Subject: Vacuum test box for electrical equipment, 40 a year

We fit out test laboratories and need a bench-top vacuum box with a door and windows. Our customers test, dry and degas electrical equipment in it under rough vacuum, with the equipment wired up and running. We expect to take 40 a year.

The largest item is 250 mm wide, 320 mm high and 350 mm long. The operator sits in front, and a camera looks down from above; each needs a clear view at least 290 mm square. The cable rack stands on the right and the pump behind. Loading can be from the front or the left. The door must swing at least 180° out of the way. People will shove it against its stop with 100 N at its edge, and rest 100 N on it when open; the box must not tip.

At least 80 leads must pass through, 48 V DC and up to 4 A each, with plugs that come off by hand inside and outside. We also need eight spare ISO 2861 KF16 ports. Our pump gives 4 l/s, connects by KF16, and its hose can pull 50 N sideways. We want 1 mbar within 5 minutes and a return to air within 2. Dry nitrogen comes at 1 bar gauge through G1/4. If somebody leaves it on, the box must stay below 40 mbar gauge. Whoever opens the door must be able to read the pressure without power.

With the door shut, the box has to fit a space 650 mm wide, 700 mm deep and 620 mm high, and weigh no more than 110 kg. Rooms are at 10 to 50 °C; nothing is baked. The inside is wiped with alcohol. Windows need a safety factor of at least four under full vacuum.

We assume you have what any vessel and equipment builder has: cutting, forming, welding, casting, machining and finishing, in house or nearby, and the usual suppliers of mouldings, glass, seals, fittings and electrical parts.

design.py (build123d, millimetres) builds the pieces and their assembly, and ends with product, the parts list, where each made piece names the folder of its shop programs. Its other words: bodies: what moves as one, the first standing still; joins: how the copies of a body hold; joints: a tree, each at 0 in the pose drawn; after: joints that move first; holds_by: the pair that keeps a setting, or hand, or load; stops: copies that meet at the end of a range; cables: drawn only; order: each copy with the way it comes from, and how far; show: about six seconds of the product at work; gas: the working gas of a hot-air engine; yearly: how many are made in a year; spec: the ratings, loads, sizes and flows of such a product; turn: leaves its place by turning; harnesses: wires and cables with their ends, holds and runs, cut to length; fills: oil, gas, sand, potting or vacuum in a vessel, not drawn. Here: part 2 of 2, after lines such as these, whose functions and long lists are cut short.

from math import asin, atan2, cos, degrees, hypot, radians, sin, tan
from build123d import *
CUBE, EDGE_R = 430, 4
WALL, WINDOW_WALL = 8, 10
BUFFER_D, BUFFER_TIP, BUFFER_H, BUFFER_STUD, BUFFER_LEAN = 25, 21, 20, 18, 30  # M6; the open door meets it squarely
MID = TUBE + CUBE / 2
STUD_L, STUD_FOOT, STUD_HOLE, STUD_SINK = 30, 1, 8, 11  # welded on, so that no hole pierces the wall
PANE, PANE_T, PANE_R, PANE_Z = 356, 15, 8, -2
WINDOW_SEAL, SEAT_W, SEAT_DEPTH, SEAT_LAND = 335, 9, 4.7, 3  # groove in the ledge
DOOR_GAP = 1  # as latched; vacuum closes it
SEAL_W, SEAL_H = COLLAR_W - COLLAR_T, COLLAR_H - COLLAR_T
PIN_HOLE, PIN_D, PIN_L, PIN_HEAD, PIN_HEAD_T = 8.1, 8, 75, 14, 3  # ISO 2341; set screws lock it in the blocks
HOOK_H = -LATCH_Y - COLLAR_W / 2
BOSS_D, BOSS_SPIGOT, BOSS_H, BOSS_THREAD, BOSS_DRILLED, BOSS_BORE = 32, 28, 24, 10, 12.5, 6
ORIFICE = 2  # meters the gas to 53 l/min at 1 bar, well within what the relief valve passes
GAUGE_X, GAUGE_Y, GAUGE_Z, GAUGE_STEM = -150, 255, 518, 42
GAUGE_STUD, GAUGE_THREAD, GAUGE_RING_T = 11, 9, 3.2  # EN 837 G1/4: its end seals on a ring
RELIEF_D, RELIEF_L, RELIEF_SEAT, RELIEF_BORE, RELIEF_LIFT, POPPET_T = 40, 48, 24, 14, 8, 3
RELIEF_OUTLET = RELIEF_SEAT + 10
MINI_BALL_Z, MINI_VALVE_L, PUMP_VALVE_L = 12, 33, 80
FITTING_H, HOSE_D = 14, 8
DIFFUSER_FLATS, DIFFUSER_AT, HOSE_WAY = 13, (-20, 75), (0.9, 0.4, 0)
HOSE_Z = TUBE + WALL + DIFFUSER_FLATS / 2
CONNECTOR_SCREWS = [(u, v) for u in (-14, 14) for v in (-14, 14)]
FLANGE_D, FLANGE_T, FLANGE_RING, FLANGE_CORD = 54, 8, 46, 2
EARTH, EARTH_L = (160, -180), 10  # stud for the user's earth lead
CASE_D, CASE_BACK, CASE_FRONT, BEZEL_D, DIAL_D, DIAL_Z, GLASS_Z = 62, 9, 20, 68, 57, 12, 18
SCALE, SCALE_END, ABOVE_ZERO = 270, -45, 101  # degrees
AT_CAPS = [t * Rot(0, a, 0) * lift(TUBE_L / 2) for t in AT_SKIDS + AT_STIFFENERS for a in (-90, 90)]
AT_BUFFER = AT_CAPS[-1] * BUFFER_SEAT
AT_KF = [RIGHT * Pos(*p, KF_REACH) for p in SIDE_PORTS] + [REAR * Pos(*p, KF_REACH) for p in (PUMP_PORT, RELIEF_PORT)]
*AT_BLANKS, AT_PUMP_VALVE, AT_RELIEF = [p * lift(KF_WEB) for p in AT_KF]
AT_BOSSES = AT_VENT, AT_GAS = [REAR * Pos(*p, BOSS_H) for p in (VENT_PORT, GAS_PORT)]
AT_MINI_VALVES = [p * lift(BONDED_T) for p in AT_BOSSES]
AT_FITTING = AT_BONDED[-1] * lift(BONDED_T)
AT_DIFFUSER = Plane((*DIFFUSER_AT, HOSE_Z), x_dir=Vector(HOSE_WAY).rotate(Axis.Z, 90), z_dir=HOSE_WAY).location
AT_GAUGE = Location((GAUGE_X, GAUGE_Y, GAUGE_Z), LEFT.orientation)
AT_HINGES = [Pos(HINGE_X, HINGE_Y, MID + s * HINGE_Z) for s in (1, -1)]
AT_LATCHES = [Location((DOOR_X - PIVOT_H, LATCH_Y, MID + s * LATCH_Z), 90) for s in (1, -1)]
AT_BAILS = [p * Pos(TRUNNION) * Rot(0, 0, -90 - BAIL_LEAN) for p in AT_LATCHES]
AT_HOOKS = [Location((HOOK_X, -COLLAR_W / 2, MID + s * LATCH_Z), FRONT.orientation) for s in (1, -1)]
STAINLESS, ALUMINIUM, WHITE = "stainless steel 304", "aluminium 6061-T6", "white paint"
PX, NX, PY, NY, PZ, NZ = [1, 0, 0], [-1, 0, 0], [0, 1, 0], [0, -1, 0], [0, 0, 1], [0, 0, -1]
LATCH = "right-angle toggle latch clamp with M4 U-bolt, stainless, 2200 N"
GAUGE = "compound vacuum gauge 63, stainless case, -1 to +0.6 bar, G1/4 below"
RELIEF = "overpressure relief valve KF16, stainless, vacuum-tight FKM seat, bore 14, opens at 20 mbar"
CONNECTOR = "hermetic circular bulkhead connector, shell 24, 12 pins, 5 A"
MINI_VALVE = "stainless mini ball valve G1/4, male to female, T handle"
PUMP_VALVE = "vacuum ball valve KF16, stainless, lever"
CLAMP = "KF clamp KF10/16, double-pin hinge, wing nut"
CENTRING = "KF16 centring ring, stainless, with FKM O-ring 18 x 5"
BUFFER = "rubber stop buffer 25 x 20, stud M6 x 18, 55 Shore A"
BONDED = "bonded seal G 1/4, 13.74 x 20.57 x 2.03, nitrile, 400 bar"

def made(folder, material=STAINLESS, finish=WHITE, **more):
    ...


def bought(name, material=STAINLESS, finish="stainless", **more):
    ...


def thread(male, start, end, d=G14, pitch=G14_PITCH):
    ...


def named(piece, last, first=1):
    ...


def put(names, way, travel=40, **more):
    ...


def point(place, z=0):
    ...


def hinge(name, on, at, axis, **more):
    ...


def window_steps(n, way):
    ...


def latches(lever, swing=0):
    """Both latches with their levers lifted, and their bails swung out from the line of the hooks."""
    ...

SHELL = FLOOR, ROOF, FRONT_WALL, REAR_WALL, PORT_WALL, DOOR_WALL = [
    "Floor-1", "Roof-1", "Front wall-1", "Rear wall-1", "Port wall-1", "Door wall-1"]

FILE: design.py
TUBES, CAPS = named("Skid", 2) + named("Stiffener", 2), [
    "Tube cap-1", "Skid lug-1", "Tube cap-2", "Skid lug-2", *named("Tube cap", 5, 3), "Buffer cap-1"]
REAR_PORTS = [*named("Port stub", 10, 9), "Socket boss-1", "Through boss-1", "Gauge pipe-1"]
# TIG: collar and ports from inside, tubes stitched; studs by capacitor discharge. The shell's bevels are filled from inside,
# their roots fused from outside and dressed by hand; the weld metal is left out
WELDS = [
    *[(a, b) for a in (FLOOR, ROOF) for b in (FRONT_WALL, REAR_WALL)],
    *[(a, b) for a in (PORT_WALL, DOOR_WALL) for b in (FLOOR, ROOF, FRONT_WALL, REAR_WALL)],
    ("Collar-1", DOOR_WALL),
    *zip(TUBES, [FLOOR, FLOOR, PORT_WALL, REAR_WALL]),
    *[(cap, TUBES[n // 2]) for n, cap in enumerate(CAPS)],
    *[(stub, PORT_WALL) for stub in named("Port stub", 8)],
    *[(port, REAR_WALL) for port in REAR_PORTS + ["Earth stud-1"]],
    ("Gauge socket-1", "Gauge pipe-1"),
    *zip([FRONT_WALL] * 16 + [ROOF] * 16, named("Stud", 32)),
]
UNLATCHED = latches(80, 45)
DOOR_SWING = 180 + BUFFER_LEAN
AIR, OVERPRESSURE = 0.101, 0.003  # MPa; the second with the gas valve left open

product = {
    "name": "Stainless vacuum box with door, windows and connector wall",
    "yearly": 40,
    "pieces": {
        **{name: made(name.lower().replace(" ", "_"), inside="stainless") for name in ("Roof", "Front wall", "Door wall", "Collar")},
        **{name: made(name.lower().replace(" ", "_"), finish="stainless") for name in ("Floor", "Rear wall", "Port wall")},
        "Skid": made("square_tube"),
        "Stiffener": made("square_tube"),
        "Tube cap": made("tube_cap"),
        "Skid lug": made("skid_lug"),
        "Buffer cap": made("buffer_cap"),
        "Port stub": made("port_stub", finish="stainless"),
        "Socket boss": made("socket_boss", finish="stainless"),
        "Through boss": made("through_boss", finish="stainless"),
        "Gauge pipe": made("gauge_pipe", finish="stainless"),
        "Gauge socket": made("gauge_socket", finish="stainless"),
        "Pane pad": made("pane_pad", "PET", "white plastic"),
        "Window frame": made("window_frame", "mild steel S235"),
        "Window cushion": made("window_cushion", "rubber EPDM", "black rubber"),
        "Door": made("door", ALUMINIUM, "aluminium"),
        "Hinge leaf": made("hinge_leaf", ALUMINIUM, "aluminium"),
        "Pivot block": made("pivot_block", finish="stainless"),
        "Hinge pin": bought(f"clevis pin ISO2341 A {PIN_D} x {PIN_L}, stainless A2"),
        "Pane": bought(f"toughened glass pane {PANE} x {PANE} x {PANE_T}, edges ground to size within 1", "glass", "clear"),
        "Edge strip": bought("self-adhesive EPDM strip 12 x 2", "rubber EPDM", "black rubber"),
        "Window seal": bought("O-ring 400 x 7, FKM 60 Shore A", "rubber FKM", "black rubber"),
        "Door seal": bought("O-ring 428 x 7, FKM 60 Shore A", "rubber FKM", "black rubber"),
        "Buffer stud": bought(BUFFER, "mild steel S235", "zinc steel", threads=[thread(True, [0, 0, 0], [0, 0, -BUFFER_STUD], 6, 1)]),
        "Buffer rubber": bought(BUFFER, "rubber NR", "black rubber"),
        "Stud": bought("weld stud M6 x 30, ISO 13918 PT, stainless A2", threads=[thread(True, [0, 0, 2], [0, 0, STUD_L], 6, 1)]),
        "Earth stud": bought("weld stud M6 x 10, ISO 13918 PT, stainless A2", threads=[thread(True, [0, 0, 2], [0, 0, EARTH_L], 6, 1)]),
        "Washer": bought("flat washer M6, 6.4 x 12 x 1"),
        "Spring washer": bought("spring lock washer M6, DIN 127 B, 6.1 x 11.8 x 1.6"),
        "Cap nut": bought("DIN1587 M6"),
        "Connector shell": bought(CONNECTOR, threads=[thread(False, [*p, 0], [*p, 6], 3, 0.5) for p in CONNECTOR_SCREWS]),
        "Connector insert": bought(CONNECTOR, "cast epoxy", "#4a2c12 plastic"),
        "Connector pins": bought(CONNECTOR, "phosphor bronze", "gold"),
        "Connector O-ring": bought(f"ORING {FLANGE_RING}x{FLANGE_CORD}", "rubber FKM", "black rubber"),
        "Connector screw": bought("vented button head screw M3 x 12, stainless A2", threads=[thread(True, [0, 0, 0], [0, 0, -12], 3, 0.5)]),
        "Centring ring": bought(CENTRING),
        "Centring seal": bought(CENTRING, "rubber FKM", "black rubber"),
        "Blank": bought("KF blank flange KF16, stainless"),
        "KF clamp half": bought(CLAMP),
        "KF clamp bolt": bought(CLAMP),
        "Pump valve": bought(PUMP_VALVE),
        "Pump valve handle": bought(PUMP_VALVE),
        "Bonded seal ring": bought(BONDED),
        "Bonded seal lip": bought(BONDED, "rubber NBR", "black rubber"),
        "Mini valve": bought(MINI_VALVE, threads=[thread(True, [0, 0, 0], [0, 0, -9]), thread(False, [0, 0, MINI_VALVE_L], [0, 0, MINI_VALVE_L - 9])]),
        "Mini valve handle": bought(MINI_VALVE, finish="red paint"),
        "Relief valve": bought(RELIEF),
        "Relief poppet": bought(RELIEF),
        "Hose fitting": bought("stainless union-nut fitting G1/4 for 8 x 6 hose", threads=[thread(True, [0, 0, 0], [0, 0, -9])]),
        "Diffuser": bought("sintered stainless gas diffuser for 8 x 6 hose"),
        "Gauge case": bought(GAUGE, grams=150, threads=[thread(True, [0, -GAUGE_STEM, 0], [0, -GAUGE_STEM - GAUGE_THREAD, 0])]),
        "Gauge ring": bought("profile sealing ring for gauges G1/4, 5.4 x 9.3 x 3.2, soft copper", "copper", "copper"),
        "Gauge dial": bought(GAUGE, "aluminium", WHITE),
        "Gauge pointer": bought(GAUGE, "aluminium", "black paint"),
        "Gauge glass": bought(GAUGE, "PC", "clear"),
        "Gauge plug": bought(GAUGE, "rubber NBR", "black rubber"),
        "Leaf screw": bought("ISO10642 M5x16"),
        "Block screw": bought("ISO4762 M5x35"),
        "Set screw": bought("ISO4026 M5x6"),
        "Thrust washer": bought("PTFE thrust washer 8.2 x 14 x 0.5", "PTFE", "white plastic"),
        "Latch base": bought(LATCH),
        "Latch lever": bought(LATCH),
        "Latch grip": bought(LATCH, "PVC", "#c0201c plastic"),
        "Latch bail": bought(LATCH),
        "Latch hook": bought("catch plate for right-angle toggle latch clamp, stainless, 2200 N"),
        "Latch screw": bought("ISO7380 M5x10"),
        "Hook screw": bought("ISO7380 M4x10"),
    },
    "bodies": {
        "chamber": SHELL,
        "door": ["Door-1", "Door seal-1", *named("Hinge leaf", 2), *named("Leaf screw", 8), *named("Latch base", 2), *named("Latch screw", 8)],
        **{f"lever {n}": [f"Latch lever-{n}", f"Latch grip-{n}"] for n in (1, 2)},
        **{f"bail {n}": [f"Latch bail-{n}"] for n in (1, 2)},
        "pump": ["Pump valve handle-1"], "vent": ["Mini valve handle-1"], "gas": ["Mini valve handle-2"],
        "pointer": ["Gauge pointer-1"], "relief": ["Relief poppet-1"],
    },
    "joins": [
        *[[a, b, "weld"] for a, b in WELDS],
        *[[f"{a}-{n}", f"{b}-{n}", "glue"] for a, b in (("Edge strip", "Pane"), ("Window cushion", "Window frame")) for n in (1, 2)],
        ["Pane pad-1", FRONT_WALL, "glue"], ["Pane pad-2", ROOF, "glue"],  # self-adhesive, like strips and cushions
        ["Buffer stud-1", "Buffer cap-1", "glue"],  # thread locker
        *[[f"Latch grip-{n}", f"Latch lever-{n}", "press"] for n in (1, 2)],
        *[[f"Connector insert-{n}", f"Connector {part}-{n}", "glue"] for n in range(1, 9) for part in ("shell", "pins")],  # potted
        ["Gauge plug-1", "Gauge case-1", "press"],  # its rubber bead snaps behind the case's wall
        ["Diffuser-1", FLOOR, "rests"],
        *[[half, flange, "clamp"] for flanges in (named("Port stub", 10), named("Blank", 8) + ["Pump valve-1", "Relief valve-1"])
          for half, flange in zip(named("KF clamp half", 20), 2 * flanges)],
    ],
    "joints": [
        # A hand swings the door; the air slides it in, and its seal slides it back
        {"name": "door", "type": "turn-slide", "on": "chamber", "moves": "door", "at": point(AT_HINGES[0]), "axis": PX, "about": NZ,
         "range": {"slide": [0, DOOR_GAP], "turn": [0, DOOR_SWING]}, "after": UNLATCHED, "holds_by": "hand"},
        *[hinge(f"lever {n}", "door", point(p), PZ, range=[0, 120],
                holds_by=[f"Latch bail-{n}", f"Latch hook-{n}"]) for n, p in enumerate(AT_LATCHES, 1)],
        *[hinge(f"bail {n}", f"lever {n}", point(p), NZ, slack=True) for n, p in enumerate(AT_BAILS, 1)],
        hinge("pump", "chamber", point(AT_PUMP_VALVE, PUMP_VALVE_L / 2), PZ, range=[0, 90], holds_by=["Pump valve handle-1", "Pump valve-1"]),
        *[hinge(name, "chamber", point(AT_MINI_VALVES[n - 1], MINI_BALL_Z), PZ, range=[0, 90],
                holds_by=[f"Mini valve handle-{n}", f"Mini valve-{n}"]) for n, name in enumerate(("vent", "gas"), 1)],
        hinge("pointer", "chamber", point(AT_GAUGE, DIAL_Z), NX, range=[-ABOVE_ZERO, SCALE - ABOVE_ZERO], holds_by="load"),
        {"name": "relief", "type": "slide", "on": "chamber", "moves": "relief", "at": point(AT_RELIEF, RELIEF_SEAT), "axis": PY,
         "range": [0, RELIEF_LIFT], "holds_by": "load"},
    ],
    "stops": [
        {"joint": "door.slide", "at": 0, "between": ["Hinge leaf-1", "Hinge pin-1"]},
        {"joint": "door.slide", "at": DOOR_GAP, "between": ["Door-1", "Collar-1"]},
        {"joint": "door.turn", "at": DOOR_SWING, "between": ["Door-1", "Buffer rubber-1"]},
        *[{"joint": f"lever {n}", "at": 0, "between": [f"Latch lever-{n}", f"Latch base-{n}"]} for n in (1, 2)],
    ],
    "order": [
        put(FLOOR, PZ), put(REAR_WALL, PZ), put(PORT_WALL, PZ), put(DOOR_WALL, NX), put("Collar-1", NX), put(ROOF, PZ), put(FRONT_WALL, NY),
        put(named("Port stub", 8), PX), put(REAR_PORTS, PY),
        put("Gauge socket-1", PZ), put(named("Skid", 2), NZ), put("Stiffener-1", PX), put("Stiffener-2", PY),
        *[put(cap, list(Plane(p).z_dir)) for cap, p in zip(CAPS, AT_CAPS)],
        # The weldment is machined, takes its studs, and is then polished, pickled and coated.
        put(named("Stud", 16), NY), put(named("Stud", 32, 17), PZ), put("Earth stud-1", PY),
        *[put(name, PY) for name in ("Washer-33", "Spring washer-33", "Cap nut-33")],
        put(named("Connector O-ring", 8), PX),
        *[put([f"Connector {part}-{n}" for part in ("shell", "insert", "pins")], PX) for n in range(1, 9)],
        put(named("Connector screw", 32), NX),
        *[{"put": names, "path": [[0, -20, 0], [0, 0, 100], [0, -CUBE - 50, 0]]}
          for names in (["Bonded seal ring-3", "Bonded seal lip-3"], ["Hose fitting-1", "Diffuser-1"])],
        *window_steps(1, NY), *window_steps(2, PZ),
        *[put([f"Centring ring-{n}", f"Centring seal-{n}"], list(Plane(p).z_dir)) for n, p in enumerate(AT_KF, 1)],
        put(named("Blank", 8), PX), put(["Pump valve-1", "Pump valve handle-1"], PY), put(["Relief valve-1", "Relief poppet-1"], PY),
        # Each clamp is one hinged unit that is swung shut round its flanges
        put(named("KF clamp half", 10), PZ, 25), put(named("KF clamp half", 20, 11), NZ, 25),
        put(named("KF clamp bolt", 8), PY, 15), put(named("KF clamp bolt", 10, 9), NX, 15),
        *[put([f"Bonded seal ring-{n}", f"Bonded seal lip-{n}"], PY) for n in (1, 2)],
        *[put([f"Mini valve-{n}", f"Mini valve handle-{n}"], PY) for n in (1, 2)],
        put(["Buffer stud-1", "Buffer rubber-1"], list(Plane(AT_BUFFER).z_dir)), put("Gauge ring-1", PZ),
        put([f"Gauge {part}-1" for part in ("case", "dial", "pointer", "glass", "plug")], PZ),
        put(named("Pivot block", 4), PY), put(named("Block screw", 8), PY),
        put(named("Latch hook", 2), NY), put(named("Hook screw", 4), NY),
        {"group": "door", "steps": [put("Door-1", NX), put("Door seal-1", PX), put(named("Hinge leaf", 2), NX), put(named("Leaf screw", 8), NX)]},
        put("@door", NX), put(named("Thrust washer", 4), PY), put(named("Hinge pin", 2), PZ, 80), put(named("Set screw", 4), NX),
        *[{"put": [f"Latch {part}-{n}" for part in ("base", "lever", "grip", "bail")], "path": [[6, -1, 0], [0, -60, 0]],
           "turn": {"at": point(p, HOOK_H), "axis": PZ, "angle": 45}} for n, p in enumerate(AT_HOOKS, 1)],
        put(named("Latch screw", 8), NX),
    ],
    "harnesses": [{  # leads the inlet gas along the floor
        "name": "Gas hose", "after": "Hose fitting-1",
        "ends": {"inlet": {"on": "Hose fitting-1", "by": "fitting", "at": point(AT_FITTING, FITTING_H), "out": NY},
                 "mouth": {"on": "Diffuser-1", "by": "fitting", "at": point(AT_DIFFUSER), "out": HOSE_WAY}},
        "runs": [["inlet", 210, [115, 155, 58], [50, 108, HOSE_Z], "mouth"]],
        "cables": [{"kind": "white PTFE hose 8x6", "d": HOSE_D, "from": "inlet", "to": "mouth"}],
    }],
    "show": [
        {"move": {"pump": 90}, "seconds": 0.4},
        {"move": {"pointer": 165, "door.slide": DOOR_GAP}, "seconds": 1},
        {"move": {"pump": 0}, "seconds": 0.3},
        {"move": {"vent": 90}, "seconds": 0.3},
        {"move": {"pointer": 0, "door.slide": 0}, "seconds": 0.7},
        {"move": latches(25), "seconds": 0.3},
        {"move": latches(55), "seconds": 0.3},
        {"move": UNLATCHED, "seconds": 0.7},
        {"move": {"door.turn": 120}, "seconds": 2},
    ],
    "fills": [{"in": FLOOR, "of": "vacuum", "litres": 78}],
    "spec": {
        "mates": [*[[f"Port stub-{n}", "KF16 flange", point(p), list(Plane(p).z_dir)] for n, p in enumerate(AT_KF, 1)],
                  ["Pump valve-1", "KF16 flange", point(AT_PUMP_VALVE, PUMP_VALVE_L), PY],
                  *[[name, "G1/4"] for name in ("Socket boss-1", "Through boss-1", "Gauge socket-1")]],
        "vacuum": SHELL + ["Collar-1", "Door-1", *named("Pane", 2), *named("Port stub", 8), *REAR_PORTS, "Gauge socket-1"],
        "mbar": 0.1, "range_c": [5, 60], "grams": 97000,
        "loads": [  # the air's weight on each pane; it always comes with the same pressure on the other five sides
            *[{"on": name, "newtons": AIR * WINDOW_SEAL ** 2, "way": way} for name, way in (("Pane-1", PY), ("Pane-2", NZ))],
            {"in": FLOOR, "bar": -1},
            {"on": "Door-1", "newtons": OVERPRESSURE * SEAL_W * SEAL_H, "way": NX}],
        "flows": [
            {"of": "air", "bar": -1, "in": [0, 0, MID], "out": point(AT_PUMP_VALVE, PUMP_VALVE_L - 4),
             "open": {"pump": 90}, "shut": {"pump": 0}, "bore": 14},
            {"of": "air", "bar": 1, "in": point(AT_MINI_VALVES[0], 30), "out": point(AT_VENT, 2 - BOSS_H - WALL),
             "open": {"vent": 90}, "shut": {"vent": 0}, "bore": 5},
            {"of": "nitrogen", "bar": 1, "in": point(AT_MINI_VALVES[1], 30), "out": point(AT_FITTING, FITTING_H - 2),
             "open": {"gas": 90}, "shut": {"gas": 0}, "bore": ORIFICE},
            {"of": "nitrogen", "bar": 10 * OVERPRESSURE, "in": [0, 0, MID], "out": point(AT_RELIEF * Pos(RELIEF_D / 2 - 3, 0), RELIEF_OUTLET),
             "open": {"relief": RELIEF_LIFT}, "shut": {"relief": 0}, "bore": 4 * ORIFICE}],
    },
}
